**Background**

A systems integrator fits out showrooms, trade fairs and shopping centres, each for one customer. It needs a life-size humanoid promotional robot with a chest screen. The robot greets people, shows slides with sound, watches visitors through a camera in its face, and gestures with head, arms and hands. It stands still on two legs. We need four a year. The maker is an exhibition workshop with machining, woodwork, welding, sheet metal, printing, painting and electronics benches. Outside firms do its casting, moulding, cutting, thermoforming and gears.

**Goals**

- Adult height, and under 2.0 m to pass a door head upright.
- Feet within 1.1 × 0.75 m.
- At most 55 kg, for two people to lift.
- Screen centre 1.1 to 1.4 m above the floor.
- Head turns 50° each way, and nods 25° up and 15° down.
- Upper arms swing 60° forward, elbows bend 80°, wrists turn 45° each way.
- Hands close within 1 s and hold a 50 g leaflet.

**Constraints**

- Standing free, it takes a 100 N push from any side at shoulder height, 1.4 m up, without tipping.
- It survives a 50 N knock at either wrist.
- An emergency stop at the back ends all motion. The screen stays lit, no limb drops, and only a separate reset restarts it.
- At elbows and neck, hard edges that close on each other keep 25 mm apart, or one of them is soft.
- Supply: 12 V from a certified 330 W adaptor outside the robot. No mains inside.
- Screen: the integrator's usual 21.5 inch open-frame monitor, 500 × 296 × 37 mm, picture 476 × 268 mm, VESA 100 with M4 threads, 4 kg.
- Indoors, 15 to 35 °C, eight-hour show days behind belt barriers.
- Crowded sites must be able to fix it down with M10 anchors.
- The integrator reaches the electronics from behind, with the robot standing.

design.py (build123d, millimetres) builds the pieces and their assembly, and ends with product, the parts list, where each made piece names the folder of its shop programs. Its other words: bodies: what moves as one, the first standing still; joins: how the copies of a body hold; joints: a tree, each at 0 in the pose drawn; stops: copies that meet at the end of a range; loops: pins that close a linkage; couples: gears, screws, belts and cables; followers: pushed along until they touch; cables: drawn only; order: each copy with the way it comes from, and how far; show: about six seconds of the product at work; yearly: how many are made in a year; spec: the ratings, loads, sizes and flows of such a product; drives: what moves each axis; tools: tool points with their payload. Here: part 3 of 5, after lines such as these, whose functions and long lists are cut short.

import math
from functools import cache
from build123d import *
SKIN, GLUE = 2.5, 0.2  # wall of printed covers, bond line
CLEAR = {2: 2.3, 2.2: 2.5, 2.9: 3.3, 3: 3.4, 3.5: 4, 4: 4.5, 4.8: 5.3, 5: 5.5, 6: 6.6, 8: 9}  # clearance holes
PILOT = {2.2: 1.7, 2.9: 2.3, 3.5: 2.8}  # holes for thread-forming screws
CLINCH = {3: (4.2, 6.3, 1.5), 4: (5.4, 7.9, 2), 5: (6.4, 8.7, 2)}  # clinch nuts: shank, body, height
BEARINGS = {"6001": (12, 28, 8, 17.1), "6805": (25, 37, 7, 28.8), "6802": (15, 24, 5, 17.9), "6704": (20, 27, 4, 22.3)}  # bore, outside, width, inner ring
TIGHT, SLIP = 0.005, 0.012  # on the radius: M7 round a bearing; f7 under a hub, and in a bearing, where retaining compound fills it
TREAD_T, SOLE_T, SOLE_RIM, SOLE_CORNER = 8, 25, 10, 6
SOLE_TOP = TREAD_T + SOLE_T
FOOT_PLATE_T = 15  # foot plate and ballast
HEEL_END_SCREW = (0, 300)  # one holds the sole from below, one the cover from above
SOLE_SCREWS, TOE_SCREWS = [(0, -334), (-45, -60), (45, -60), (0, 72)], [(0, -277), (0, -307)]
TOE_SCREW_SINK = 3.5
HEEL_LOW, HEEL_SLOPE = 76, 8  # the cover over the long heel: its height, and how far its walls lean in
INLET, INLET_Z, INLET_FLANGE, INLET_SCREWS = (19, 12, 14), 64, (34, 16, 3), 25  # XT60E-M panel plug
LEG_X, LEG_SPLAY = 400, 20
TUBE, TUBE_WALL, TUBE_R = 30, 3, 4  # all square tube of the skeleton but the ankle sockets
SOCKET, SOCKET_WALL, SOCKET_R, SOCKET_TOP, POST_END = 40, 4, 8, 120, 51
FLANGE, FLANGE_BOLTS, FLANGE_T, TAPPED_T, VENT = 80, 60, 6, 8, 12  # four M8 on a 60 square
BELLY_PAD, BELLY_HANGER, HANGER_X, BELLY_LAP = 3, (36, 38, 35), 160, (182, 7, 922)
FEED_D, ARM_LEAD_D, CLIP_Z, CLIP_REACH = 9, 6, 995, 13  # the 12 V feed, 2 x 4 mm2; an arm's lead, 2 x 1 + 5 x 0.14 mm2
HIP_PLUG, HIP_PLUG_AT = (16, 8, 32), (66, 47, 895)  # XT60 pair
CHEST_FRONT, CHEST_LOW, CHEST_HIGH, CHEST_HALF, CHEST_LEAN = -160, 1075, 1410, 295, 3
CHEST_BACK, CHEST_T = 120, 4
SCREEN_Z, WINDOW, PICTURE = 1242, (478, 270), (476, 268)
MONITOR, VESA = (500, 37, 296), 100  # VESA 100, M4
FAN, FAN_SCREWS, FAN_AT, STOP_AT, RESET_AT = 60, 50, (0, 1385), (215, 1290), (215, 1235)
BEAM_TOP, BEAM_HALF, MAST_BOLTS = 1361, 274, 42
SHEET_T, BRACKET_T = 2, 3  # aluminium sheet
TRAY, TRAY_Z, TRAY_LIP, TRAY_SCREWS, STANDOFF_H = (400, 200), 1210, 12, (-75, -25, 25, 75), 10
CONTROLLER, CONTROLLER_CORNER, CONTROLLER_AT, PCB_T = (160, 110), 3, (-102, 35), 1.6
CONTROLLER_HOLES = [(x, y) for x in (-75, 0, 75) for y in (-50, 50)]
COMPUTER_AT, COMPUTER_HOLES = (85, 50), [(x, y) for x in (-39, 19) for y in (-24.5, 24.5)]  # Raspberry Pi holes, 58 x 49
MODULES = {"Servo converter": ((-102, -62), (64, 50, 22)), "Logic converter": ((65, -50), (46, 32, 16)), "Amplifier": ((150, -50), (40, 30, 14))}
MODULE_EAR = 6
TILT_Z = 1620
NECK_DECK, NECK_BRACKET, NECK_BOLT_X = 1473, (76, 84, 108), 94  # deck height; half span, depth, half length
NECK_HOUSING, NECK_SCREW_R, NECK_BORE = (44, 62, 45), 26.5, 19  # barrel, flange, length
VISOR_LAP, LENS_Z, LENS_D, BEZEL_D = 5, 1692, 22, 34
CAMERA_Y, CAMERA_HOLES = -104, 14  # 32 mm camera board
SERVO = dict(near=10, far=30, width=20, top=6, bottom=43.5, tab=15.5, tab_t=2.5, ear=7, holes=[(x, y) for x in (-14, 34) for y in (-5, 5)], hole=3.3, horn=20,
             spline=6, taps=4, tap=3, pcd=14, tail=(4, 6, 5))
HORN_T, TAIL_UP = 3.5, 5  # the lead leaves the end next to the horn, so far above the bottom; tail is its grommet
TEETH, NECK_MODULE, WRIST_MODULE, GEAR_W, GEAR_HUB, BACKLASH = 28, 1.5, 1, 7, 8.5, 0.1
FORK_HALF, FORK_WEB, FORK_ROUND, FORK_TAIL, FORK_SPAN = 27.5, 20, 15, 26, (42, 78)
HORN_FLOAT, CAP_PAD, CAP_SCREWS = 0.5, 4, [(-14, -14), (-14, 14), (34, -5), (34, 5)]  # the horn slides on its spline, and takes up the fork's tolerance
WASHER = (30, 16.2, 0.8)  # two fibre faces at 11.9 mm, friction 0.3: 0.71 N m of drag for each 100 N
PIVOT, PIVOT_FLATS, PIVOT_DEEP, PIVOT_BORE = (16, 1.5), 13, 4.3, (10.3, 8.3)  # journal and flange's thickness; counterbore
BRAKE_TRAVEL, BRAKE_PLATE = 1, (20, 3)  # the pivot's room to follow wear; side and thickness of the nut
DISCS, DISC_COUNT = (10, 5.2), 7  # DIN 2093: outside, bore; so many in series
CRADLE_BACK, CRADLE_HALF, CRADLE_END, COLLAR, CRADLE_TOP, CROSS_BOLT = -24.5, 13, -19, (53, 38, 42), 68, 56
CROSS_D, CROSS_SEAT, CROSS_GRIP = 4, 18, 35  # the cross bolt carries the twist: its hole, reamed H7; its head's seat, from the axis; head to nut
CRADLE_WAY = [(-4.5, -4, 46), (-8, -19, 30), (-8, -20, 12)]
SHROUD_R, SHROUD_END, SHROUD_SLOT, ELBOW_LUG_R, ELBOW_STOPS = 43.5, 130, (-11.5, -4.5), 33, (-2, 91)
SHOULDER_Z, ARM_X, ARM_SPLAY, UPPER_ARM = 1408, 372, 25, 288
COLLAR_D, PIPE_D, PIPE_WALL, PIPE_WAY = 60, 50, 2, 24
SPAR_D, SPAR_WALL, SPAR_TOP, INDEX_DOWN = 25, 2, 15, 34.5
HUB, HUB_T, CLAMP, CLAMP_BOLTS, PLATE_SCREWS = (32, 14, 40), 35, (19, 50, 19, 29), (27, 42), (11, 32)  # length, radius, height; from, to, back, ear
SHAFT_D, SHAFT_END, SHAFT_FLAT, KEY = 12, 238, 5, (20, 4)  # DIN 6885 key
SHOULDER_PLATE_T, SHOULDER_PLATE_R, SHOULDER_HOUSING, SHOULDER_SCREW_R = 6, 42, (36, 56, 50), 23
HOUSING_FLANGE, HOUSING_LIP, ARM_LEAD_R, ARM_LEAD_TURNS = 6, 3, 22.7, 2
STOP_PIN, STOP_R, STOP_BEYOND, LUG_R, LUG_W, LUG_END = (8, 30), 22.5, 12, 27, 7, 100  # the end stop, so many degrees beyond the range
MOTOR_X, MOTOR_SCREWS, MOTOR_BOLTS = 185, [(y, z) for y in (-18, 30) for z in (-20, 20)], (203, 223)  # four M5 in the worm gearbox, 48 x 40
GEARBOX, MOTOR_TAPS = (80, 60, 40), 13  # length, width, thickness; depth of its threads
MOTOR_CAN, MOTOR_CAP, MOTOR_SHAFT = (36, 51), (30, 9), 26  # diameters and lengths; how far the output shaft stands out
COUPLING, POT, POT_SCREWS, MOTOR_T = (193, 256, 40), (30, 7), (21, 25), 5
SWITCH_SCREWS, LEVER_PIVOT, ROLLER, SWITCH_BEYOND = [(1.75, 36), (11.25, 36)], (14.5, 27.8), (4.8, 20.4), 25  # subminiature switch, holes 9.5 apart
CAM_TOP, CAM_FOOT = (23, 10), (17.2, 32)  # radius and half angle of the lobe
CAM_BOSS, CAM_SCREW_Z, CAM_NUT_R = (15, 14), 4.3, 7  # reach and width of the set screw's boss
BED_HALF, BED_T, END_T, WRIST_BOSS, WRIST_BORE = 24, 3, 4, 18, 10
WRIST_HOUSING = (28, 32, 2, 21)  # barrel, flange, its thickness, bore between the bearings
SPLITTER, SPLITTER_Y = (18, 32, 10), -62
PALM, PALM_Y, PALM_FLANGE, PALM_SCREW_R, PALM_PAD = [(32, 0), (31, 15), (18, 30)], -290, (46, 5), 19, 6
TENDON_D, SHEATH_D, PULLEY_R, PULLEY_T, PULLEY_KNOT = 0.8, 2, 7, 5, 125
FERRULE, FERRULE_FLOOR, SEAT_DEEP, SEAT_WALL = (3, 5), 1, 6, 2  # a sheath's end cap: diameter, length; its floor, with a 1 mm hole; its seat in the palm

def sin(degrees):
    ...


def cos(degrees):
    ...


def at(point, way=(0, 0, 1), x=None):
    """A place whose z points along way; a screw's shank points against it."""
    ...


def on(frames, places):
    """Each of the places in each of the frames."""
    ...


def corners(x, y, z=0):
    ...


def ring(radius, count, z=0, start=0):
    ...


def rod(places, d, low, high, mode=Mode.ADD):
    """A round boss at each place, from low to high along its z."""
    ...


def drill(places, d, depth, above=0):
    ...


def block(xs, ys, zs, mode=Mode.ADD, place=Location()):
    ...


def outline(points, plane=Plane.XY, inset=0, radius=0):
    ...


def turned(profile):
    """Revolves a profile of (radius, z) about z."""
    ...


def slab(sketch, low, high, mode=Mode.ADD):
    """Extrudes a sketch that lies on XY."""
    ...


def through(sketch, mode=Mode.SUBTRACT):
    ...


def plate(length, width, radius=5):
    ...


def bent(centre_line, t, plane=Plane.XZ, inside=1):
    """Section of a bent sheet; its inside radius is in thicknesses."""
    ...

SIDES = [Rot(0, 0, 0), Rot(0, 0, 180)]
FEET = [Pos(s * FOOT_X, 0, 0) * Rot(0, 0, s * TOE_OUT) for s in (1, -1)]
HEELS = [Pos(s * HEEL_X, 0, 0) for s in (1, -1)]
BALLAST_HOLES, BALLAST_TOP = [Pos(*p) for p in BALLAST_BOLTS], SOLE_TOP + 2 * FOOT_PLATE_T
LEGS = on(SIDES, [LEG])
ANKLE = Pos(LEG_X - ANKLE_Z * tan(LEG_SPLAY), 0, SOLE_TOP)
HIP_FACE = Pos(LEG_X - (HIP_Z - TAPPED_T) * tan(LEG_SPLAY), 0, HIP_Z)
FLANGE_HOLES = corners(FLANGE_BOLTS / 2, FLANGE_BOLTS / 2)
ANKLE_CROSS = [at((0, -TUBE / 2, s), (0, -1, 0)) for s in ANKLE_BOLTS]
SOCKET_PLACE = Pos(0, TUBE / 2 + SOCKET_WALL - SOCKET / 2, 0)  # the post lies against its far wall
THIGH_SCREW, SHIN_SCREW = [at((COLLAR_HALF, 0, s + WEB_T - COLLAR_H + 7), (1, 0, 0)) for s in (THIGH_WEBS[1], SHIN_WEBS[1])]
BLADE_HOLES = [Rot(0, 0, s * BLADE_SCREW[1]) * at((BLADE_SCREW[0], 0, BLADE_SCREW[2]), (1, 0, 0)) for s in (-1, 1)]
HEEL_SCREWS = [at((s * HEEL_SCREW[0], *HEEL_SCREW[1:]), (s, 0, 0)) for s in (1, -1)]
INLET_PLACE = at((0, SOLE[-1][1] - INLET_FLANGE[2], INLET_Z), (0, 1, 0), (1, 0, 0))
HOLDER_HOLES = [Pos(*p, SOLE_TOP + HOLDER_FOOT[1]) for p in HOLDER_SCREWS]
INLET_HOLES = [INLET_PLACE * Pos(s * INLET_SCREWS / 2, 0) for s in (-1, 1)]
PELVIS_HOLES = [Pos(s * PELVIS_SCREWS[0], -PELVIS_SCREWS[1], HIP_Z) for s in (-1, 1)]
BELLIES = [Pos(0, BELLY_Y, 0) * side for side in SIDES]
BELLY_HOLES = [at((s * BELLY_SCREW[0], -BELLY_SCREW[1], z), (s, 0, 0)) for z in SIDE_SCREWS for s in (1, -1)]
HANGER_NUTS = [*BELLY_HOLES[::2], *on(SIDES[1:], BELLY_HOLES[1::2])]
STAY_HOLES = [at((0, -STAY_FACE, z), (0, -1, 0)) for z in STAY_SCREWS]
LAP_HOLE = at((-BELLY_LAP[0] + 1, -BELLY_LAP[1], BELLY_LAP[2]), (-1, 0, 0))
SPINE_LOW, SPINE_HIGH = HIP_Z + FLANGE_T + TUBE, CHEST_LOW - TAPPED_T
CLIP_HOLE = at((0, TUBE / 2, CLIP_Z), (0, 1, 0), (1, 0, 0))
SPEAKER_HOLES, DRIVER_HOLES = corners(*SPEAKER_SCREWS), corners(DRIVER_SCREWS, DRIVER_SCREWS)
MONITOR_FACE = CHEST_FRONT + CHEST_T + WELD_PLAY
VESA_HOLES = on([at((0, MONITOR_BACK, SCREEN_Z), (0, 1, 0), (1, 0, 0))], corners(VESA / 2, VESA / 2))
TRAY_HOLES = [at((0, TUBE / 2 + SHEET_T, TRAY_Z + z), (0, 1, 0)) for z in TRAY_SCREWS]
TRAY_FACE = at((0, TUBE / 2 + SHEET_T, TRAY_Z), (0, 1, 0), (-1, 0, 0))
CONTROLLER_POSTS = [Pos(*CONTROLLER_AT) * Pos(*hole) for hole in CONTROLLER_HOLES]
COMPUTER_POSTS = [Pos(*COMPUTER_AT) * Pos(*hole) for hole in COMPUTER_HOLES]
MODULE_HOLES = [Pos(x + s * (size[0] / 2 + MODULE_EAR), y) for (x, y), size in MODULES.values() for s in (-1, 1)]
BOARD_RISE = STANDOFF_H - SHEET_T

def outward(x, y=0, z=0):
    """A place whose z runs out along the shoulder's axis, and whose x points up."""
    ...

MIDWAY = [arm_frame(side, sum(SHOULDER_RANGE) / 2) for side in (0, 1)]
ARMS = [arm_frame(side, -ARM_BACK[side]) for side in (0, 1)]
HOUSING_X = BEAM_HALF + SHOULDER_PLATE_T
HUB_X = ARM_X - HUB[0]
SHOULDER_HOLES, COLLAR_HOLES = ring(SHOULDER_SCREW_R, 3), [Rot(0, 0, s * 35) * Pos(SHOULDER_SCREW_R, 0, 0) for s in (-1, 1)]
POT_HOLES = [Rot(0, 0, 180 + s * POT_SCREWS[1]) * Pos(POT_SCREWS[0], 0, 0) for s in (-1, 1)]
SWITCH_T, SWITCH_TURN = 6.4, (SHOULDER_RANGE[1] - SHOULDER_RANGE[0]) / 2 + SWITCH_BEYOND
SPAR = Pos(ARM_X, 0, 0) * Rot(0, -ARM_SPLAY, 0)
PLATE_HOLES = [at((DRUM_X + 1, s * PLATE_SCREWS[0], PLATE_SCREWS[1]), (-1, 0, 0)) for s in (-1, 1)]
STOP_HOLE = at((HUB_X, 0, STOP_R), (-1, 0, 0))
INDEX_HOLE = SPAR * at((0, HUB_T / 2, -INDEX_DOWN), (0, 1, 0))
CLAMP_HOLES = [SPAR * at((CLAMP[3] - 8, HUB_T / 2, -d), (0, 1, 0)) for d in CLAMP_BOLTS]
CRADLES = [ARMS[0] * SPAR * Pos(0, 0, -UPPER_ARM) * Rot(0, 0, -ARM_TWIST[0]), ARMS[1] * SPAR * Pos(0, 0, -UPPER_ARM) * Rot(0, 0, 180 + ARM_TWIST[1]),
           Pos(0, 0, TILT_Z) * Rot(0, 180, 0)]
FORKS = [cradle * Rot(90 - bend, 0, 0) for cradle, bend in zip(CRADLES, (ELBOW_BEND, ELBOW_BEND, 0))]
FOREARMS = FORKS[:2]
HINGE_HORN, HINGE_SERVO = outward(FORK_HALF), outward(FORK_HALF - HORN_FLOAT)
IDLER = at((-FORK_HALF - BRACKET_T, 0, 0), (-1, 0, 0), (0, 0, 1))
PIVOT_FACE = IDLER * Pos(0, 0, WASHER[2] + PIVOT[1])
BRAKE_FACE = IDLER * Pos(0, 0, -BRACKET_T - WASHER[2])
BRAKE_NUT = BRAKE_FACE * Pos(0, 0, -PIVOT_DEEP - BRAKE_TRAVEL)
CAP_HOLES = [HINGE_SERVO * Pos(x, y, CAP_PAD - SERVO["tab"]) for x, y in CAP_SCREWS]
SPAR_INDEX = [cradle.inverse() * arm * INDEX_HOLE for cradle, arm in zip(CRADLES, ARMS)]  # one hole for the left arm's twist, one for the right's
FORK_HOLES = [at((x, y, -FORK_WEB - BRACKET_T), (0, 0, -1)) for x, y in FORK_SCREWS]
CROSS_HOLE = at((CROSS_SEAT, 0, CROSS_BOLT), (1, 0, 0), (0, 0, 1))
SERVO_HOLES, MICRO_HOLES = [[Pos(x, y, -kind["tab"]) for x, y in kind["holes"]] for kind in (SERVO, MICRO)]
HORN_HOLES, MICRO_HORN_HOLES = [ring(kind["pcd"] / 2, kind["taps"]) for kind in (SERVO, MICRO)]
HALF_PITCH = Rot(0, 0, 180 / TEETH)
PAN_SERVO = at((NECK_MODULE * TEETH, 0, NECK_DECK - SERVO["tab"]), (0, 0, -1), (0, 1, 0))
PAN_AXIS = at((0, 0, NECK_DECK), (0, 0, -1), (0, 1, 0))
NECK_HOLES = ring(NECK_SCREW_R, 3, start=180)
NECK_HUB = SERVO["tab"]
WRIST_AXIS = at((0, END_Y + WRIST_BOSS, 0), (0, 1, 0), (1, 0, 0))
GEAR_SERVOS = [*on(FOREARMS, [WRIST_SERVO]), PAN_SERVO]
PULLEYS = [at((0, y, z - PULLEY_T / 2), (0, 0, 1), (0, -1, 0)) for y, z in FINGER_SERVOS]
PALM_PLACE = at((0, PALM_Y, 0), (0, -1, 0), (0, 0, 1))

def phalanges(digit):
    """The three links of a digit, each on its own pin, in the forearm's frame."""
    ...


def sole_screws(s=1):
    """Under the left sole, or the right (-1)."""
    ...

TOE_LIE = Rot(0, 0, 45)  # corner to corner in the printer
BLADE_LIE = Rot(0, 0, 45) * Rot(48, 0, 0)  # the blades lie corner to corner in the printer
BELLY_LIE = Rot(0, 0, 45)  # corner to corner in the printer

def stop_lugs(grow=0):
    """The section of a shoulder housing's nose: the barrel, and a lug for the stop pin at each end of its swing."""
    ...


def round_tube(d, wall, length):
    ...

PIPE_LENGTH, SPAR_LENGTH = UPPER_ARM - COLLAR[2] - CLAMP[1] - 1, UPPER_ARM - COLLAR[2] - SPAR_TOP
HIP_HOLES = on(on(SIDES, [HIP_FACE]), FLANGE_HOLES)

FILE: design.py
def make_tray():
    edge, mid = TRAY[1] / 2 - SHEET_T / 2, -SHEET_T / 2
    with BuildPart() as piece:
        extrude(bent([(-edge, TRAY_LIP), (-edge, mid), (edge, mid), (edge, TRAY_LIP)], SHEET_T, Plane.YZ), TRAY[0] / 2, both=True)
        drill([*CONTROLLER_POSTS, *COMPUTER_POSTS, *MODULE_HOLES], CLINCH[3][0], SHEET_T)
        drill(on([TRAY_FACE.inverse()], TRAY_HOLES), CLEAR[3], SHEET_T)
    return piece.part


MOTOR_HOLES = [outward(MOTOR_T, s * y, z) for s in (-1, 1) for y, z in MOTOR_SCREWS]


def make_motor_bracket():
    """Its holes take the gearmotor either way round; the coupling's Oldham disc takes up what bend and weld leave out of line."""
    foot, mid = BEAM_TOP - SHOULDER_Z + MOTOR_T / 2, MOTOR_T / 2
    with BuildPart() as piece:
        extrude(bent([(mid, GEARBOX[1] / 2), (mid, foot), (MOTOR_BOLTS[1] - MOTOR_X + 11, foot)], MOTOR_T, inside=1.5), 39, both=True)
        drill(MOTOR_HOLES, CLEAR[5], MOTOR_T)
        drill([outward(MOTOR_T)], SHAFT_D + 6, MOTOR_T)
        drill([Pos(x - MOTOR_X, 0, foot) for x in MOTOR_BOLTS], CLINCH[5][0], mid, mid)
    return piece.part

def make_neck_bracket():
    span, deep, length = NECK_BRACKET
    mid, foot = -BRACKET_T / 2, BEAM_TOP - NECK_DECK + BRACKET_T / 2
    half = [(span, mid), (span, foot), (length, foot)]
    servo = Pos(0, 0, -NECK_DECK) * PAN_SERVO
    with BuildPart() as piece:
        extrude(bent([*[(-x, z) for x, z in half[::-1]], *half], BRACKET_T), deep / 2, both=True)
        drill([Location()], BEARINGS["6805"][1] - 4, BRACKET_T)
        drill(NECK_HOLES, CLINCH[4][0], BRACKET_T)
        block((-SERVO["near"] - 0.3, SERVO["far"] + 0.3), (-SERVO["width"] / 2 - 0.3, SERVO["width"] / 2 + 0.3), (-20, 0), Mode.SUBTRACT, servo)
        drill(on([servo], SERVO_HOLES), 3, 0, BRACKET_T)
        drill([Pos(s * NECK_BOLT_X, 0, foot) for s in (-1, 1)], CLINCH[5][0], BRACKET_T, BRACKET_T)
    return piece.part


FORK_SINKS, HORN_SINK = on([HINGE_HORN * Pos(0, 0, BRACKET_T)], HORN_HOLES), 6.72  # the countersunk heads centre the cheek on the horn


def make_servo_fork():
    """One cheek on the servo's horn, the other on the pivot, between the brake's washers. At an elbow, its upper edges meet the cradle's lugs."""
    cheek, web, (near, far) = FORK_HALF + BRACKET_T / 2, -FORK_WEB - BRACKET_T / 2, FORK_SPAN
    with BuildSketch(Plane.YZ) as side:
        add(outline([(FORK_TAIL, FORK_ROUND), (-near, FORK_ROUND), (-far, -8), (-far, -30), (-near, -30), (-near, -13), (-near / 2, -FORK_ROUND),
                     (8, -FORK_ROUND), (FORK_TAIL, 3)]))
    with BuildPart() as piece:
        through(bent([(-cheek, 20), (-cheek, web), (cheek, web), (cheek, 20)], BRACKET_T), Mode.ADD)
        through(side.sketch, Mode.INTERSECT)
        with Locations(*FORK_SINKS):
            CounterSinkHole(CLEAR[3] / 2, HORN_SINK / 2, BRACKET_T, 90)
        drill([HINGE_HORN], 6, 0, BRACKET_T)
        drill([IDLER], PIVOT[0], BRACKET_T)
        drill(FORK_HOLES, CLINCH[4][0], BRACKET_T)
    return piece.part


# ---- Turned and milled
def housing_profiles(size, bearing):
    """Outside and bore of a housing for two bearings, from the flange's face."""
    barrel, rim, length = size
    seat = BEARINGS[bearing][1] / 2 - TIGHT
    return ([(rim / 2 - 0.5, 0), (rim / 2, 0.5), (rim / 2, HOUSING_FLANGE), (barrel / 2, HOUSING_FLANGE), (barrel / 2, length - 0.5),
             (barrel / 2 - 0.5, length)],
            [(seat + 0.5, 0), (seat, 0.5), (seat, length - HOUSING_LIP), (seat - 2, length - HOUSING_LIP), (seat - 2, length)])


def make_shoulder_housing():
    """The lugs on its nose stop an arm that is forced through the coupling."""
    length = SHOULDER_HOUSING[2]
    outside, bore = housing_profiles(SHOULDER_HOUSING, "6001")
    with BuildPart() as piece:
        turned([*outside[:4], (outside[3][0], length), (0, length), (0, 0)])
        slab(stop_lugs(), length - LUG_W, length)
        revolve(outline([(0, 0), *bore, (0, length)], Plane.XZ), Axis.Z, mode=Mode.SUBTRACT)
        drill(SHOULDER_HOLES, CLEAR[4], 0, HOUSING_FLANGE)
        drill(COLLAR_HOLES, 4, 0, HOUSING_FLANGE)
    return piece.part


def make_neck_housing():
    outside, bore = housing_profiles(NECK_HOUSING, "6805")
    with BuildPart() as piece:
        turned([*outside, *bore[::-1]])
        drill(NECK_HOLES, CLEAR[4], 0, HOUSING_FLANGE)
    return piece.part


def wrist_profiles():
    """Outside of the wrist's housing from its inner end, and the bearing's seat at that end."""
    (barrel, rim, t, bore), (_, outside, width, _) = WRIST_HOUSING, BEARINGS["6802"]
    seat = outside / 2 - TIGHT
    return ([(barrel / 2 - 0.5, 0), (barrel / 2, -0.5), (barrel / 2, t - WRIST_BOSS), (rim / 2, t - WRIST_BOSS), (rim / 2, -WRIST_BOSS)],
            [(seat + 0.3, 0), (seat, -0.3), (seat, -width), (bore / 2, -width)])


def make_wrist_housing():
    """Bonded into the printed bed, whose own bore would be too coarse for a bearing."""
    outside, seat = wrist_profiles()
    with BuildPart() as piece:
        turned([*outside, *[(r, -WRIST_BOSS - z) for r, z in seat], *seat[::-1]])
    return piece.part


def spacer_size(size, bearing):
    """Diameter, wall and length of the tube between the outer rings."""
    _, outside, width, _ = BEARINGS[bearing]
    return outside - 0.2, 1.9, size[2] - HOUSING_LIP - 2 * width


def make_shoulder_spacer():
    return round_tube(*spacer_size(SHOULDER_HOUSING, "6001"))


def make_neck_spacer():
    return round_tube(*spacer_size(NECK_HOUSING, "6805"))


# The shoulder's shaft, from the face that the arm's hub bears on
SHAFT_LOW, SHAFT_HIGH = SHAFT_END - HUB_X, HUB[0] - 0.5
SHAFT_COLLAR = 16, HOUSING_X + SHOULDER_HOUSING[2] - HOUSING_LIP - HUB_X
CLIP_GROOVE = 9, HOUSING_X - HUB_X - 1.15, HOUSING_X - HUB_X  # DIN 6799
FLAT_END, KEY_AT, KEY_DEEP, END_TAP = BEAM_HALF + 1 - HUB_X, 14, 2.5, 13
SHAFT_SLIDE = SHAFT_D / 2 - SLIP


def make_shoulder_shaft():
    """It slides through its bearings, so that no press force passes their balls."""
    r, collar, groove = SHAFT_SLIDE, SHAFT_COLLAR[0] / 2, CLIP_GROOVE[0] / 2
    with BuildPart() as piece:
        turned([(0, SHAFT_LOW), (r - 0.5, SHAFT_LOW), (r, SHAFT_LOW + 0.5), (r, CLIP_GROOVE[1]), (groove, CLIP_GROOVE[1]), (groove, CLIP_GROOVE[2]),
                (r, CLIP_GROOVE[2]), (r, SHAFT_COLLAR[1]),
                (collar, SHAFT_COLLAR[1]), (collar, 0), (r, 0), (r, SHAFT_HIGH - 0.5), (r - 0.5, SHAFT_HIGH), (0, SHAFT_HIGH)])
        block((SHAFT_FLAT, r), (-r, r), (SHAFT_LOW, FLAT_END), Mode.SUBTRACT)
        with BuildSketch(Plane.YZ.offset(SHAFT_D / 2)), Locations((0, KEY_AT)):
            SlotOverall(KEY[0], KEY[1], rotation=90)
        extrude(amount=-KEY_DEEP, mode=Mode.SUBTRACT)
        drill([Pos(0, 0, SHAFT_HIGH)], 5, END_TAP)
        drill([Pos(0, 0, SHAFT_HIGH)], 4.2, END_TAP + 3)
    return piece.part


def on_spar(across, down):
    return across * cos(ARM_SPLAY) + down * sin(ARM_SPLAY), across * sin(ARM_SPLAY) - down * cos(ARM_SPLAY)


def hub_outline():
    length, radius, height = HUB
    start, end, back, ear = CLAMP
    inside = [(14 - length, radius), (0, -start / cos(ARM_SPLAY)), on_spar(-back, (radius - back * sin(ARM_SPLAY)) / cos(ARM_SPLAY))]
    points = [(-length, height), (14 - length, height), inside[0], (0, radius), inside[1], on_spar(ear, start), on_spar(ear, end), on_spar(-back, end),
              inside[2], (-length, -radius)]
    with BuildSketch() as sketch:
        add(outline(points))
        fillet([v for v in sketch.vertices() if any(math.dist((v.X, v.Y), p) < 0.01 for p in inside)], 6.5)
    return sketch.sketch


HUB_FRAME = Pos(-ARM_X, 0, 0)
SLIT, SLIT_SAW, SLIT_FROM, KEYWAY_TO = 1.6, 80, (45, 35), 7.9
STOP_SEAT, STOP_DEEP, INDEX_D = STOP_PIN[0] - 0.02, 14, 4.1


def make_arm_hub():
    """Keyed to the shoulder's shaft; a screw clocks the spar, and the slit clamp holds it."""
    spar = HUB_FRAME * SPAR
    with BuildPart() as piece:
        extrude(Plane.XZ * hub_outline(), HUB_T / 2, both=True)
        drill([outward(0)], SHAFT_D, HUB[0])
        block((-HUB[0], 0), (-KEY[1] / 2, KEY[1] / 2), (0, KEYWAY_TO), Mode.SUBTRACT)
        rod([spar], SPAR_D, -CLAMP[1], -SPAR_TOP, Mode.SUBTRACT)
        drill([spar * at((SLIT_FROM[0], 0, -SLIT_FROM[1]), (0, 1, 0))], SLIT_SAW, SLIT / 2, SLIT / 2)
        drill(on([HUB_FRAME], CLAMP_HOLES), CLEAR[5], HUB_T / 2)
        drill(on([HUB_FRAME], CLAMP_HOLES), 5, HUB_T)
        drill(on([HUB_FRAME], PLATE_HOLES), 4, 20)
        drill([HUB_FRAME * INDEX_HOLE], 4, 8)
        drill([HUB_FRAME * STOP_HOLE], STOP_SEAT, 18)
    return piece.part


def make_arm_spar():
    with BuildPart() as piece:
        add(Pos(0, 0, COLLAR[2]) * round_tube(SPAR_D, SPAR_WALL, SPAR_LENGTH))
        drill([CROSS_HOLE], CROSS_D, CROSS_GRIP)
        drill(SPAR_INDEX, INDEX_D, HUB_T / 2 - 5)
    return piece.part


# Hollow shafts, along the gear's axis from the bearing that its hub bears on: (radius, z) of the outside
NECK_SEAT = HOUSING_LIP - NECK_HOUSING[2]
NECK_END = NECK_DECK - TILT_Z + COLLAR[2]
NECK_SHAFT = [(12, NECK_END), (12.5, NECK_END + 0.5), (12.5, NECK_SEAT - 7), (14.25, NECK_SEAT - 7), (14.25, NECK_SEAT),
              (12.5 - SLIP, NECK_SEAT), (12.5 - SLIP, NECK_HUB + GEAR_W - 0.5), (12, NECK_HUB + GEAR_W)]
PALM_SEAT = PALM_Y - WRIST_AXIS.position.Y
WRIST_SHAFT = [(PALM_FLANGE[0] / 2, PALM_SEAT), (PALM_FLANGE[0] / 2, PALM_SEAT + PALM_FLANGE[1]), (8.8, PALM_SEAT + PALM_FLANGE[1]), (8.8, -WRIST_BOSS),
               (7.5 - SLIP, -WRIST_BOSS), (7.5 - SLIP, GEAR_HUB + GEAR_W - 0.5), (7, GEAR_HUB + GEAR_W)]
NECK_GEAR, WRIST_GEAR = [dict(module=m, bore=BEARINGS[b][0], nose=BEARINGS[b][3] - 0.3, step=step, hub=24 * m, length=length, screw=(step + length) / 2,
                              flat=BEARINGS[b][0] / 2 - 0.7)
                         for m, b, step, length in ((NECK_MODULE, "6805", 4, NECK_HUB), (WRIST_MODULE, "6802", 1, GEAR_HUB))]
FLAT_W, BORE_BREAK = 6, 1
NECK_CROSS = PAN_AXIS.inverse() * CRADLES[2] * CROSS_HOLE
PALM_TAPS = on([WRIST_AXIS.inverse() * PALM_PLACE], ring(PALM_SCREW_R, 3))


def hollow_shaft(profile, bore, gear, holes, d, depth):
    """Both mouths of its bore are chamfered, for the leads and sheaths that pass."""
    r, low, high = bore / 2, profile[0][1], profile[-1][1]
    with BuildPart() as piece:
        turned([*profile, (r + BORE_BREAK, high), (r, high - BORE_BREAK), (r, low + BORE_BREAK), (r + BORE_BREAK, low)])
        block((gear["flat"], 20), (-10, 10), (gear["screw"] - FLAT_W / 2, gear["screw"] + FLAT_W / 2), Mode.SUBTRACT)
        drill(holes, d, depth)
    return piece.part


def make_neck_shaft():
    return hollow_shaft(NECK_SHAFT, NECK_BORE, NECK_GEAR, [NECK_CROSS], CROSS_D, CROSS_GRIP)


def make_wrist_shaft():
    return hollow_shaft(WRIST_SHAFT, WRIST_BORE, WRIST_GEAR, PALM_TAPS, 3, PALM_FLANGE[1])


def spur(module):
    """Involute teeth, 20 degrees, one of them on +x."""
    pitch, base = module * TEETH / 2, module * TEETH / 2 * cos(20)
    root, tip = pitch - 1.25 * module, pitch + module
    involute = lambda r: math.degrees(math.sqrt(r * r - base * base) / base - math.acos(base / r))
    half = lambda r: 90 / TEETH - math.degrees(BACKLASH / 2 / pitch) + involute(pitch) - involute(r)
    flank = [(r, half(r)) for r in (base + (tip - base) * k / 4 for k in range(5))]
    point = lambda r, a: (r * cos(a), r * sin(a))
    with BuildSketch() as sketch:
        with BuildLine():
            for k in range(TEETH):
                turn, foot = 360 * k / TEETH, flank[0][1] + 1.2
                for s in (-1, 1):
                    Line(point(root, turn + s * foot), point(base, turn + s * flank[0][1]))
                    Spline(*[point(r, turn + s * a) for r, a in flank])
                RadiusArc(point(tip, turn - flank[-1][1]), point(tip, turn + flank[-1][1]), -tip)
                RadiusArc(point(root, turn + foot), point(root, turn + 360 / TEETH - foot), -root)
        make_face()
    return sketch.sketch


def set_screw_place(gear):
    return at((gear["hub"] / 2, 0, gear["screw"]), (1, 0, 0))


def hub_gear(gear):
    with BuildPart() as piece:
        slab(spur(gear["module"]), gear["length"], gear["length"] + GEAR_W)
        rod([Location()], gear["hub"], gear["step"], gear["length"])
        rod([Location()], gear["nose"], 0, gear["step"])
        drill([Location()], gear["bore"], 0, 30)
        drill([set_screw_place(gear)], 4, gear["hub"] / 2)
    return piece.part


def make_neck_gear():
    return hub_gear(NECK_GEAR)


def make_wrist_gear():
    return hub_gear(WRIST_GEAR)


def pinion(module):
    with BuildPart() as piece:
        slab(spur(module), 0, GEAR_W)
        drill(HORN_HOLES, CLEAR[3], 0, GEAR_W)
        drill([Location()], SERVO["spline"], 0, GEAR_W)
    return piece.part


def make_neck_pinion():
    return pinion(NECK_MODULE)


def make_wrist_pinion():
    return pinion(WRIST_MODULE)


PIVOT_PLAY = 0.03  # on the radius
PIVOT_NECK, PIVOT_END = [-PIVOT[1] - 2 * WASHER[2] - BRACKET_T + more for more in (BRAKE_TRAVEL, -PIVOT_DEEP)]


def make_pivot():
    """Journal of the fork's idle cheek, and the brake's pressure plate; two flats key it to the cradle."""
    r, rim, (bore, deep) = PIVOT[0] / 2 - PIVOT_PLAY, WASHER[0] / 2, PIVOT_BORE
    with BuildPart() as piece:
        turned([(bore / 2, 0), (rim, 0), (rim, -PIVOT[1]), (r, -PIVOT[1]), (r, PIVOT_END + 0.5), (r - 0.5, PIVOT_END), (CLEAR[5] / 2, PIVOT_END),
                (CLEAR[5] / 2, -deep), (bore / 2, -deep)])
        for s in (1, -1):
            block((-rim, rim), (s * PIVOT_FLATS / 2, s * rim), (PIVOT_END, PIVOT_NECK), Mode.SUBTRACT)
    return piece.part


def make_brake_nut():
    """A tapped plate behind the pivot's hole: the springs' force only squeezes the cradle's wall."""
    side, t = BRAKE_PLATE
    with BuildPart() as piece:
        slab(plate(side, side, 2), -t, 0)
        drill([Location()], 5, t)
    return piece.part


# ---- Printed parts of the drives
def two_flats(d, flats):
    with BuildSketch() as sketch:
        Circle(d / 2)
        Rectangle(d, flats, mode=Mode.INTERSECT)
    return sketch.sketch


def cradle(*extras):
    """Holds a servo on the end of a 25 mm tube."""
    d, low, high = COLLAR
    seat, (proud, wide, _) = HINGE_SERVO.position.X - SERVO["tab"] - SERVO["tab_t"], SERVO["tail"]
    near, half, floor = -SERVO["near"] - 0.3, SERVO["width"] / 2 + 0.3, -SERVO["bottom"] - 0.3
    with BuildPart() as piece:
        block((CRADLE_BACK, seat), (-CRADLE_HALF, CRADLE_HALF), (CRADLE_END, low + 2))
        fillet(piece.edges().filter_by(Axis.X).group_by(Axis.Z)[0], 4)
        rod([Location()], d, low, high)
        rod([Location()], PIPE_D - 2 * PIPE_WALL - 2 * GLUE, high, CRADLE_TOP)
        chamfer(piece.edges().group_by(Axis.Z)[-1], 1)
        rod([BRAKE_FACE], WASHER[0], -9, 0)
        rod(CAP_HOLES[:2], 7.5, -CAP_PAD - 15, -CAP_PAD)
        for extra in extras:
            add(extra)
        block((near, SERVO["far"] + 0.3), (-half, half), (floor, 0), Mode.SUBTRACT, HINGE_SERVO)
        block((near - proud, near), (-wide / 2 - 0.7, wide / 2 + 0.7), (floor, 0), Mode.SUBTRACT, HINGE_SERVO)  # way in for the lead's grommet
        drill([HINGE_SERVO * at((near, 0, TAIL_UP - SERVO["bottom"]), (1, 0, 0))], 8, 12)
        drill(CAP_HOLES, PILOT[2.9], CAP_PAD + 14)
        extrude(BRAKE_FACE * two_flats(PIVOT[0] + 0.2, PIVOT_FLATS + 0.1), -12, mode=Mode.SUBTRACT)
        extrude(BRAKE_NUT * plate(BRAKE_PLATE[0] + 0.6, BRAKE_PLATE[0] + 0.6, 2), -8, mode=Mode.SUBTRACT)
        drill([Pos(0, 0, CRADLE_TOP)], SPAR_D + 0.3, CRADLE_TOP - high)
        block((-0.75, 0.75), (-d / 2, d / 2), (high + 1, CRADLE_TOP), Mode.SUBTRACT)  # slit, so that the cross bolt takes up the play
        drill([CROSS_HOLE], CROSS_D, CROSS_GRIP)
        drill([CROSS_HOLE], 8, 0, 10)
        with BuildSketch(Plane(CROSS_HOLE * Pos(0, 0, -CROSS_GRIP))):
            RegularPolygon(7.4 / 2, 6, major_radius=False)
        extrude(amount=-10, mode=Mode.SUBTRACT)
        for start, end in zip(CRADLE_WAY, CRADLE_WAY[1:]):
            along = Vector(end) - Vector(start)
            rod([at(start, along)], 10, -1, along.length + 3, Mode.SUBTRACT)
    return piece.part


def make_servo_cradle():
    """An elbow's. A ball-shaped shroud fills the flap's notch at every angle, so no finger gets into the hinge; two lugs are the end stops"""
    half = FORK_HALF - 1
    with BuildPart() as hollow:
        Sphere(SHROUD_R - SKIN, rotation=(0, 90, 0))
        block((SKIN - half, half - SKIN), (-50, 50), (-50, 50), Mode.INTERSECT)
        rod([outward(0)], 50, -FORK_HALF, FORK_HALF)
        block(SHROUD_SLOT, (-50, 0), (-50, 50))
        split(bisect_by=Plane.XY.offset(FORK_ROUND), keep=Keep.BOTTOM)
    with BuildPart() as shroud:
        Sphere(SHROUD_R, rotation=(0, 90, 0))
        block((-half, half), (-50, -CRADLE_HALF), (-50, 50), Mode.INTERSECT)
        split(bisect_by=Plane(Rot(SHROUD_END - 90, 0, 0)), keep=Keep.TOP)
        add(hollow.part, mode=Mode.SUBTRACT)
    with BuildPart() as lugs:
        rod([outward(0)], 2 * ELBOW_LUG_R, -FORK_HALF - BRACKET_T, FORK_HALF + BRACKET_T)
        for bend in ELBOW_STOPS:
            split(bisect_by=Plane(Rot(90 - bend, 0, 0)).offset(FORK_ROUND), keep=Keep.TOP)
    return cradle(shroud.part, lugs.part)


def make_neck_cradle():
    """Without shroud and lugs, which wouldn't pass the neck's sleeve"""
    return cradle()


def make_bearing_cap():
    """Clamps the servo's tabs, and carries a bearing round the horn, which takes side loads off the servo's shaft"""
    _, outside, width, _ = BEARINGS["6704"]
    foot, deck, half, pads = -SERVO["tab"], 0.3 - SERVO["top"], CRADLE_HALF - 0.3, on([HINGE_SERVO.inverse()], CAP_HOLES)
    with BuildPart() as piece:
        block((-SERVO["near"] - SERVO["ear"], SERVO["far"] + SERVO["ear"]), (-half, half), (foot, deck + 2))
        rod([Location()], outside + 5, deck, 0)
        rod(pads[:2], 8, -CAP_PAD, 0)
        block((-SERVO["near"] - 0.3, SERVO["far"] + 0.3), (-SERVO["width"] / 2 - 0.3, SERVO["width"] / 2 + 0.3), (foot, deck), Mode.SUBTRACT)
        drill([Location()], outside + 2 * GLUE, width)  # epoxy fills the gap, and sets while the horn holds the bearing in line
        drill([Location()], outside - 2.5, -deck)
        drill(pads, CLEAR[2.9], CAP_PAD)
        drill(pads, 6.2, 0, 20)
    return piece.part


def flatted(d, flat, low, high, mode=Mode.ADD):
    """A round with a flat toward +x."""
    with BuildSketch() as sketch:
        Circle(d / 2)
        split(bisect_by=Plane.YZ.offset(flat), keep=Keep.BOTTOM)
    slab(sketch.sketch, low, high, mode)


CAM_X = COUPLING[1] + GLUE
CAM_SCREW, CAM_NUT = [at((r, 0, CAM_SCREW_Z), (1, 0, 0), (0, 0, 1)) for r in (CAM_BOSS[0], CAM_NUT_R)]


def make_limit_cam():
    """Its ramp lifts a switch's roller 5 mm, and trips it at 3.5, 6 degrees past each end of the range and 6 before the stop.
    A set screw in a captive nut bears on the shaft's flat"""
    length = BEAM_HALF - POT[1] - GLUE - CAM_X
    top, foot = [[(r * cos(a), s * r * sin(a)) for s in (1, -1)] for r, a in (CAM_TOP, CAM_FOOT)]
    with BuildPart() as piece:
        with BuildSketch(Plane.XY.offset(length - 4)):
            with BuildLine():
                Polyline(top[0], foot[0], (0, foot[0][1]), (0, foot[1][1]), foot[1], top[1])
                RadiusArc(top[1], top[0], -CAM_TOP[0])
            make_face()
        extrude(amount=POT[1] + 3, dir=(0, 0, 1))
        drill([Location()], POT[0] + 1.2, -length, length + POT[1])
        rod([Location()], 22, 0, length)
        block((0, CAM_BOSS[0]), (-CAM_BOSS[1] / 2, CAM_BOSS[1] / 2), (0, length))
        flatted(SHAFT_D + 0.3, SHAFT_FLAT + 0.15, 0, length, Mode.SUBTRACT)
        drill([CAM_SCREW], CLEAR[4] - 0.2, CAM_BOSS[0])
        block((-CAM_SCREW_Z, 4.3), (-3.7, 3.7), (-0.3, 3.2), Mode.SUBTRACT, CAM_NUT)
    return piece.part


def make_tendon_pulley():
    """Pays out one line as it winds the other in; both are knotted through one hole"""
    root, rim = PULLEY_R - TENDON_D / 2, PULLEY_R + 1.4
    with BuildPart() as piece:
        turned([(1.5, 0), (rim, 0), (rim, 1.1), (root, 1.9), (root, PULLEY_T - 1.9), (rim, PULLEY_T - 1.1), (rim, PULLEY_T), (1.5, PULLEY_T)])
        drill(MICRO_HORN_HOLES, CLEAR[2], 0, PULLEY_T)
        drill(ring(root - 0.5, 1, start=PULLEY_KNOT), 2.2, 0, PULLEY_T)
    return piece.part


def make_controller():
    """The bare board"""
    with BuildPart() as piece:
        slab(plate(*CONTROLLER, CONTROLLER_CORNER), 0, PCB_T)
        drill([Pos(*p) for p in CONTROLLER_HOLES], 3.2, 0, PCB_T)
    return piece.part


# ---- Standard parts
def hexagon(flats, low, high, mode=Mode.ADD):
    with BuildSketch() as sketch:
        RegularPolygon(flats / 2, 6, major_radius=False)
    slab(sketch.sketch, low, high, mode)


@cache
def screw(name):
    """A screw by its standard's name, such as ISO4762 M4x12."""
    kind, size = name.split()
    d, length = map(float, size.lstrip("M").split("x"))
    r, end = d / 2, min(0.12 * d, 0.6)
    tip = [(0, -length), (0.1 * d, -length), (r, 0.8 * d - length)] if kind == "TAPPING" else [(0, -length), (r - end, -length), (r, end - length)]
    cap = {2: 1.9, 3: 2.75, 4: 3.5, 5: 4.25, 6: 5, 8: 6.5}.get(d)
    pan = {2: 2, 2.5: 2.5, 3: 2.8}.get(d, 0.95 * d)
    head = {"ISO4762": lambda: [(r, 0), (cap, 0), (cap, 0.9 * d), (cap - 0.08 * d, d), (0, d)],
            "ISO7380": lambda: [(r, 0), (0.95 * d, 0), (0.95 * d, 0.08 * d), (0.75 * d, 0.33 * d), (0.39 * d, 0.55 * d), (0, 0.55 * d)],
            "ISO10642": lambda: [(r, -0.62 * d), (1.12 * d, 0), (0, 0)],
            "ISO4026": lambda: [(r, 0), (0, 0)]}.get(kind, lambda: [(r, 0), (pan, 0), (pan, 0.42 * d), (0.62 * d, 0.8 * d), (0, 0.8 * d)])()
    top = head[-1][1]
    with BuildPart() as piece:
        turned([*tip, *head])
        if kind in ("TAPPING", "ISO7045"):
            for side in (Rot(0, 0, 0), Rot(0, 0, 90)):
                block((-r, r), (-0.1 * d, 0.1 * d), (top - 0.4 * d, top), Mode.SUBTRACT, side)
        else:
            hexagon({"ISO4762": 0.75, "ISO4026": 0.5}.get(kind, 0.62) * d, top - 0.42 * d, top, Mode.SUBTRACT)
    return piece.part


def nut(d, flats, height, collar=0):
    with BuildPart() as piece:
        hexagon(flats, 0, height)
        if collar:
            rod([Location()], 0.94 * flats, height, height + collar)
        drill([Location()], d, 0, height + collar)
    return piece.part


def bush(bore, *steps):
    """Round steps (diameter, low, high) with one bore."""
    with BuildPart() as piece:
        for step in steps:
            rod([Location()], *step)
        if bore:
            drill([Location()], bore, 100, 100)
    return piece.part


def dowel(d, length):
    with BuildPart() as piece:
        rod([Location()], d, 0, length)
        chamfer(piece.edges().filter_by(GeomType.CIRCLE), 0.1 * d)
    return piece.part


def disc_springs(t, fitted):
    """The stack as it is fitted, from its seat."""
    (outside, bore), count = DISCS, DISC_COUNT
    cone = fitted / count - t
    with BuildPart() as piece:
        for k in range(count):
            rim, eye = [k * (t + cone) + cone * ((k + end) % 2) for end in (0, 1)]
            lap = 0.02 * (k < count - 1)
            turned([(outside / 2, rim), (outside / 2, rim + t + lap), (bore / 2, eye + t + lap), (bore / 2, eye)])
    return piece.part


def make_ferrule():
    d, length = FERRULE
    with BuildPart() as piece:
        add(bush(TENDON_D + 0.2, (d, 0, length)))
        drill([Pos(0, 0, length)], SHEATH_D + 0.1, length - FERRULE_FLOOR)
    return piece.part


def clinch_nut(d):
    shank, body, height = CLINCH[d]
    return bush(d, (shank, -0.9, 0), (body, 0, height))


def inner_ring(name):
    bore, _, width, inner = BEARINGS[name]
    return bush(bore, (inner, 0, width))


def outer_ring(name):
    _, outside, width, inner = BEARINGS[name]
    with BuildPart() as piece:
        rod([Location()], outside, 0, width)
        drill([Location()], inner + 0.1, 0, width)
        drill([Location(), Pos(0, 0, width)], outside - 0.3 * (outside - inner) + 0.1, 0.3, 0.3)
    return piece.part


def make_circlip():
    with BuildPart() as piece:
        add(bush(CLIP_GROOVE[0], (18.5, 0, 1.1)))
        slab(outline([(0, -3.8), (4, -3.8), (10, -5), (10, 5), (4, 3.8), (0, 3.8)]), 0, 1.1, Mode.SUBTRACT)
    return piece.part


def make_key():
    with BuildPart() as piece:
        with BuildSketch():
            SlotOverall(*KEY)
        extrude(amount=KEY[1])
    return piece.part


def servo_case(kind):
    half, top, (proud, wide, high) = kind["width"] / 2, -kind["top"], kind["tail"]
    with BuildPart() as piece:
        block((-kind["near"], kind["far"]), (-half, half), (-kind["bottom"], top))
        fillet(piece.edges().filter_by(Axis.Z), 1)
        block((-kind["near"] - kind["ear"], kind["far"] + kind["ear"]), (1 - half, half - 1), (-kind["tab"] - kind["tab_t"], -kind["tab"]))
        block((-proud, 0), (-wide / 2, wide / 2), (-high / 2, high / 2), place=Pos(-kind["near"], 0, TAIL_UP - kind["bottom"]))
        drill([Pos(x, y, -kind["tab"]) for x, y in kind["holes"]], kind["hole"], kind["tab_t"])
        drill([Pos(0, 0, top)], kind["spline"] + 0.1, 6.1)
    return piece.part


def servo_horn(kind):
    with BuildPart() as piece:
        rod([Location()], kind["horn"] - 2 * SLIP, -HORN_T, 0)
        rod([Location()], kind["spline"], -kind["top"] - 6, 0)
        drill(ring(kind["pcd"] / 2, kind["taps"]), kind["tap"], HORN_T)
    return piece.part


CAN_X, CAN_Y = -GEARBOX[2] / 2, GEARBOX[0] - GEARBOX[1] / 2  # where the motor stands on its gearbox


def make_gearmotor():
    (_, width, t), can = GEARBOX, at((CAN_X, CAN_Y, 0), (0, 1, 0))
    with BuildPart() as piece:
        block((-t, 0), (-width / 2, CAN_Y), (-width / 2, width / 2))
        fillet(piece.edges().filter_by(Axis.X), 5)
        rod([can], MOTOR_CAN[0], 0, MOTOR_CAN[1])
        rod([can * Pos(0, 0, MOTOR_CAN[1])], MOTOR_CAP[0], 0, MOTOR_CAP[1])
        drill([outward(0, y, z) for y, z in MOTOR_SCREWS], 5, MOTOR_TAPS)
        drill([outward(0)], SHAFT_D + 0.1, 20.1)
    return piece.part


def make_gearmotor_shaft():
    with BuildPart() as piece:
        rod([Location()], SHAFT_D, -20, 6)
        flatted(SHAFT_D, SHAFT_FLAT, 6, MOTOR_SHAFT)
    return piece.part


COUPLING_SCREWS = [(COUPLING[0] + 8, SHAFT_FLAT), (COUPLING[1] - 9, SHAFT_FLAT)]  # along the axis, and the flat that each bears on


def make_slip_coupling():
    low, high, d = COUPLING
    with BuildPart() as piece:
        rod([Location()], d, 0, high - low)
        chamfer(piece.edges().filter_by(GeomType.CIRCLE), 1)
        drill([Location()], d, -30, 42)
        rod([Location()], d - 2, 30, 42)  # the Oldham disc
        flatted(SHAFT_D, SHAFT_FLAT, 0, MOTOR_X + MOTOR_SHAFT + 2 - low, Mode.SUBTRACT)
        flatted(SHAFT_D, SHAFT_FLAT, SHAFT_END - low, high - low, Mode.SUBTRACT)
        drill([at((d / 2, 0, x - low), (1, 0, 0)) for x, _ in COUPLING_SCREWS], 5, d / 2)
    return piece.part


def make_potentiometer():
    with BuildPart() as piece:
        rod([Location()], POT[0], -POT[1], 0)
        for hole in POT_HOLES:
            block((-8, 4), (-4, 4), (-2, 0), place=hole)
        drill(POT_HOLES, CLEAR[3], 2)
        drill([Location()], 16.1, POT[1])
    return piece.part


def make_potentiometer_rotor():
    with BuildPart() as piece:
        rod([Location()], 16, -POT[1], 0)
        flatted(SHAFT_D + 0.05, SHAFT_FLAT + 0.03, -POT[1], 0, Mode.SUBTRACT)
    return piece.part


def make_limit_switch():
    y, z = LEVER_PIVOT
    with BuildPart() as piece:
        block((-SWITCH_T / 2, SWITCH_T / 2), (-3.5, 16.5), (29, 39))
        for s in (1, -1):
            block((s * 1.9, s * SWITCH_T / 2), (y - 2, y + 2), (z - 1.5, 29))
        drill([outward(SWITCH_T / 2, y, z)], 1.5, SWITCH_T)
        drill([outward(SWITCH_T / 2, y, z) for y, z in SWITCH_SCREWS], CLEAR[2], SWITCH_T)
    return piece.part


def make_switch_lever():
    (y, z), (d, height) = LEVER_PIVOT, ROLLER
    with BuildPart() as piece:
        extrude(outline([(y, z - 0.3), (y, z + 0.3), (0, height + 0.3), (0, height - 0.3)], Plane.YZ), 1.8, both=True)
        rod([outward(0, y, z)], 1.4, -3, 3)
        rod([outward(0, 0, height)], d, -1.6, 1.6)
    return piece.part


def make_monitor_panel():
    with BuildPart() as piece:
        block((-PICTURE[0] / 2, PICTURE[0] / 2), (-PICTURE[1] / 2, PICTURE[1] / 2), (-2, 0))
    return piece.part


SCREEN = at((0, MONITOR_FACE, SCREEN_Z), (0, -1, 0), (1, 0, 0))


def make_monitor():
    width, deep, height = MONITOR
    with BuildPart() as piece:
        block((-width / 2, width / 2), (-height / 2, height / 2), (-16, 0))
        block((-150, 150), (-100, 100), (-deep, -16))
        block((-PICTURE[0] / 2 - 1.5, PICTURE[0] / 2 + 1.5), (-PICTURE[1] / 2 - 1.5, PICTURE[1] / 2 + 1.5), (-2, 0), Mode.SUBTRACT)
        drill(on([SCREEN.inverse()], VESA_HOLES), 4, 8)
    return piece.part

def make_power_inlet():
    (width, height, deep), (length, high, t) = INLET, INLET_FLANGE
    with BuildPart() as piece:
        slab(plate(length, high, 6), 0, t)
        block((-width / 2, width / 2), (-height / 2, height / 2), (-deep, 0))
        block((-7.8, 7.8), (-4.1, 4.1), (t - 8, t), Mode.SUBTRACT)
        rod([Pos(s * 3.6, 0) for s in (-1, 1)], 3.5, t - 8, t - 1)
        drill(on([INLET_PLACE.inverse()], INLET_HOLES), CLEAR[2.9], 0, t)
    return piece.part


def make_main_switch():
    with BuildPart() as piece:
        add(bush(0, (12, -CHEST_T, 7), (5, 7, 24)))
        block((-16, 16), (-10, 10), (-CHEST_T - 26, -CHEST_T))
    return piece.part


def plug_pair(size):
    with BuildPart() as piece:
        slab(plate(*size[:2], 1.5), 0, size[2])
    return piece.part


def lead_clip(d):
    loop = at((CLIP_REACH, 0, d / 2 + 1.2), (0, 1, 0))
    with BuildPart() as piece:
        block((-5, CLIP_REACH), (-4.5, 4.5), (0, 2))
        rod([loop], d + 2.2, -4.5, 4.5)
        drill([loop], d, 5, 5)
        drill([Location()], CLEAR[3], 0, 2)
    return piece.part


def make_computer():
    with BuildPart() as piece:
        slab(plate(85, 56, 3), 0, PCB_T)
        block((24, 44), (-26, 26), (PCB_T, 17))
        block((-20, -5), (-5, 10), (PCB_T, 9))
        block((-35, 15), (22, 27), (PCB_T, 10))
        block((-35, 14), (-28, -22), (PCB_T, 5))
        drill([Pos(*p) for p in COMPUTER_HOLES], 2.75, 0, PCB_T)
    return piece.part


def module(name):
    length, width, height = MODULES[name][1]
    with BuildPart() as piece:
        slab(plate(length, width, 3), 0, height)
        slab(plate(length + 2 * MODULE_EAR + 10, 12, 4), 0, 2.5)
        drill([Pos(s * (length / 2 + MODULE_EAR), 0) for s in (-1, 1)], CLEAR[3], 0, 3)
    return piece.part


def make_fan():
    with BuildPart() as piece:
        slab(plate(FAN, FAN, 4), -15, 0)
        drill([Location()], FAN - 3, 15)
        rod([Location()], 25, -15, -1)
        for place in ring(20, 7, -8):
            block((-9, 9), (-6, 6), (-0.6, 0.6), place=place * Rot(40, 0, 0))
        drill(corners(FAN_SCREWS / 2, FAN_SCREWS / 2), 4.3, 15)
    return piece.part


def make_speaker():
    with BuildPart() as piece:
        slab(plate(52, 52, 5), -2, 0)
        turned([(0, -20), (15, -20), (15, -11), (22, -2), (0, -2)])
        drill(DRIVER_HOLES, CLEAR[2.9], 2)
    return piece.part


def make_camera():
    with BuildPart() as piece:
        slab(plate(34, 34, 2), -PCB_T, 0)
        block((-8, 8), (-8, 8), (0, 9))
        turned([(0, 9), (LENS_D / 2, 9), (LENS_D / 2, 24), (8, 24), (6, 21.5), (4, 22.5), (0, 23.5)])
        drill(corners(CAMERA_HOLES, CAMERA_HOLES), CLEAR[2.2], PCB_T)
    return piece.part


def make_stop_button():
    with BuildPart() as piece:
        turned([(0, -16), (11, -16), (11, 0), (15, 0), (15, 9), (10, 9), (10, 15), (20, 15), (20, 22), (14, 27), (0, 28)])
    return piece.part


def make_stop_contact():
    with BuildPart() as piece:
        block((-15, 15), (-18, 18), (-42, 0))
        drill([Location()], 22, 14)
    return piece.part


def make_reset_button():
    with BuildPart() as piece:
        add(bush(0, (12, -20, -CHEST_T), (7, -CHEST_T, 4), (4, 4, 9)))
        block((-3, 3), (-0.3, 0.3), (-25, -20))
    return piece.part


def make_servo_splitter():
    with BuildPart() as piece:
        slab(plate(*SPLITTER[:2], 1), 0, SPLITTER[2])
    return piece.part


# ---- Where each copy stands
HERE, FLIP = [Location()], Rot(180, 0, 0)


def rise(z):
    return [Pos(0, 0, z)]


def lifted(places, z):
    return on(places, rise(z))


def behind(places, depth):
    """So deep under each place, and facing the other way: for nuts, and screws that come from the back."""
    return on(places, [Pos(0, 0, -depth) * FLIP])


def pair(frames, size, bearing):
    """The two bearings of each housing."""
    return on(frames, [Location(), Pos(0, 0, size[2] - HOUSING_LIP - BEARINGS[bearing][2])])


HOUSINGS, SHAFTS = on(MIDWAY, [outward(HOUSING_X)]), on(ARMS, [outward(HUB_X)])
POTS, CAMS, NECK_BASE = on(MIDWAY, [outward(BEAM_HALF)]), on(ARMS, [outward(CAM_X)]), rise(NECK_DECK)
HINGE_SERVOS, PIVOTS = on(CRADLES, [HINGE_SERVO]), on(CRADLES, [PIVOT_FACE])
HORNS, PINIONS, SPRING_SEATS = on(FORKS, [HINGE_HORN]), on(GEAR_SERVOS, [HALF_PITCH]), lifted(PIVOTS, -PIVOT_BORE[1])
WRISTS, FINGER_DRIVES = on(FOREARMS, [WRIST_AXIS]), on(FOREARMS, PULLEYS)
WRIST_BEARINGS = on(WRISTS, [Pos(0, 0, -WRIST_BOSS), Pos(0, 0, -BEARINGS["6802"][2])])
DIGITS = [[forearm * link for link in phalanges(digit)] for forearm in FOREARMS for digit in range(3)]
BOARD, COMPUTER = TRAY_FACE * Pos(*CONTROLLER_AT, BOARD_RISE), TRAY_FACE * Pos(*COMPUTER_AT, BOARD_RISE)
SPLITTER_PLACE = Pos(0, SPLITTER_Y, -FORK_WEB)  # on the fork, where its plugs are in reach before the forearm slides home
BASES, RODS = [digit[0] for digit in DIGITS], [link for digit in DIGITS for link in digit[:2]]
PLACES = {
    # Feet and legs
    "Tread": [FEET[0], FEET[1] * Pos(0, 0, TREAD_T) * Rot(0, 180, 0)], "Sole": FEET[:1], "Sole right": FEET[1:],
    "Foot plate": [FEET[0] * Pos(0, 0, SOLE_TOP), FEET[1] * Pos(0, 0, SOLE_TOP - FOOT_PLATE_T) * Rot(0, 180, 0)],
    "Sole screw": lifted([*on(FEET[:1], sole_screws()), *on(FEET[1:], sole_screws(-1))], -0.18),
    "Ballast": on(HEELS, [Pos(0, 0, SOLE_TOP + k * FOOT_PLATE_T) for k in (1, 2)]),
    "Ballast bolt": lifted(on(HEELS, BALLAST_HOLES), BALLAST_TOP), "Heel end screw": on(HEELS, [Pos(*HEEL_END_SCREW, HEEL_LOW)]),
    "Foot flange": lifted([*on(SIDES, [ANKLE]), *rise(CHEST_LOW)], FLANGE_T), "Ankle socket": on(LEGS, [SOCKET_PLACE]),
    "Ankle bolt": on(lifted(on(SIDES, [ANKLE]), FLANGE_T), FLANGE_HOLES),
    "Leg post": LEGS, "Hip flange": on(SIDES, [HIP_FACE]), "Hip gusset": on(SIDES, [HIP_FACE * Pos(-TUBE / 2 / cos(LEG_SPLAY), 0, -TAPPED_T) * Rot(90, 0, 0)]),
    "Post bolt": on(LEGS, ANKLE_CROSS), "Post nut": behind(on(LEGS, ANKLE_CROSS), TUBE + SOCKET_WALL),
    "Toe cover left": on(FEET[:1], [TOE_LIE.inverse()]), "Toe cover right": on(FEET[1:], [TOE_LIE]), "Heel cover left": FEET[:1], "Heel cover right": FEET[1:],
    "Inlet holder": FEET[:1], "Holder screw": on(FEET[:1], HOLDER_HOLES),
    "Power inlet": [FEET[0] * INLET_PLACE], "Inlet screw": lifted(on(FEET[:1], INLET_HOLES), INLET_FLANGE[2]),
    "Toe screw": on(FEET, [at((*p, TREAD_T + TOE_SCREW_SINK), (0, 0, -1)) for p in TOE_SCREWS]), "Heel screw": on(FEET, HEEL_SCREWS),
    "Thigh shell": LEGS, "Thigh fin": LEGS, "Shin shell": LEGS, "Outer blade": on(LEGS, [BLADE_LIE.inverse()]), "Inner blade": on(LEGS, [BLADE_LIE.inverse()]),
    "Knee filler": LEGS, "Hip filler": LEGS, "Thigh screw": on(LEGS, [THIGH_SCREW]), "Shin screw": on(LEGS, [SHIN_SCREW]),
    "Blade screw": on(LEGS, BLADE_HOLES),
    # Pelvis and abdomen
    "Hip plate": HERE, "Pelvis beam": [at((0, 0, SPINE_LOW - TUBE / 2), (1, 0, 0), (0, 0, 1))], "Spine": HERE, "Waist plate": rise(CHEST_LOW),
    "Hip bolt": lifted(HIP_HOLES, FLANGE_T), "Pelvis shield": SIDES, "Pelvis screw": lifted(on(SIDES, PELVIS_HOLES), FLANGE_T),
    "Lead clip": [CLIP_HOLE], "Clip screw": lifted([CLIP_HOLE], 2), "Hip plug": [Pos(HIP_PLUG_AT)],
    "Belly shell": on(BELLIES, [BELLY_LIE.inverse()]), "Belly screw": on(BELLIES, BELLY_HOLES), "Lap screw": on(BELLIES, [LAP_HOLE]),
    "Belly hanger": BELLIES, "Belly nut": behind(on(BELLIES, HANGER_NUTS), BELLY_PAD + SHEET_T),
    "Belly stay": BELLIES, "Stay screw": on(BELLIES, STAY_HOLES),
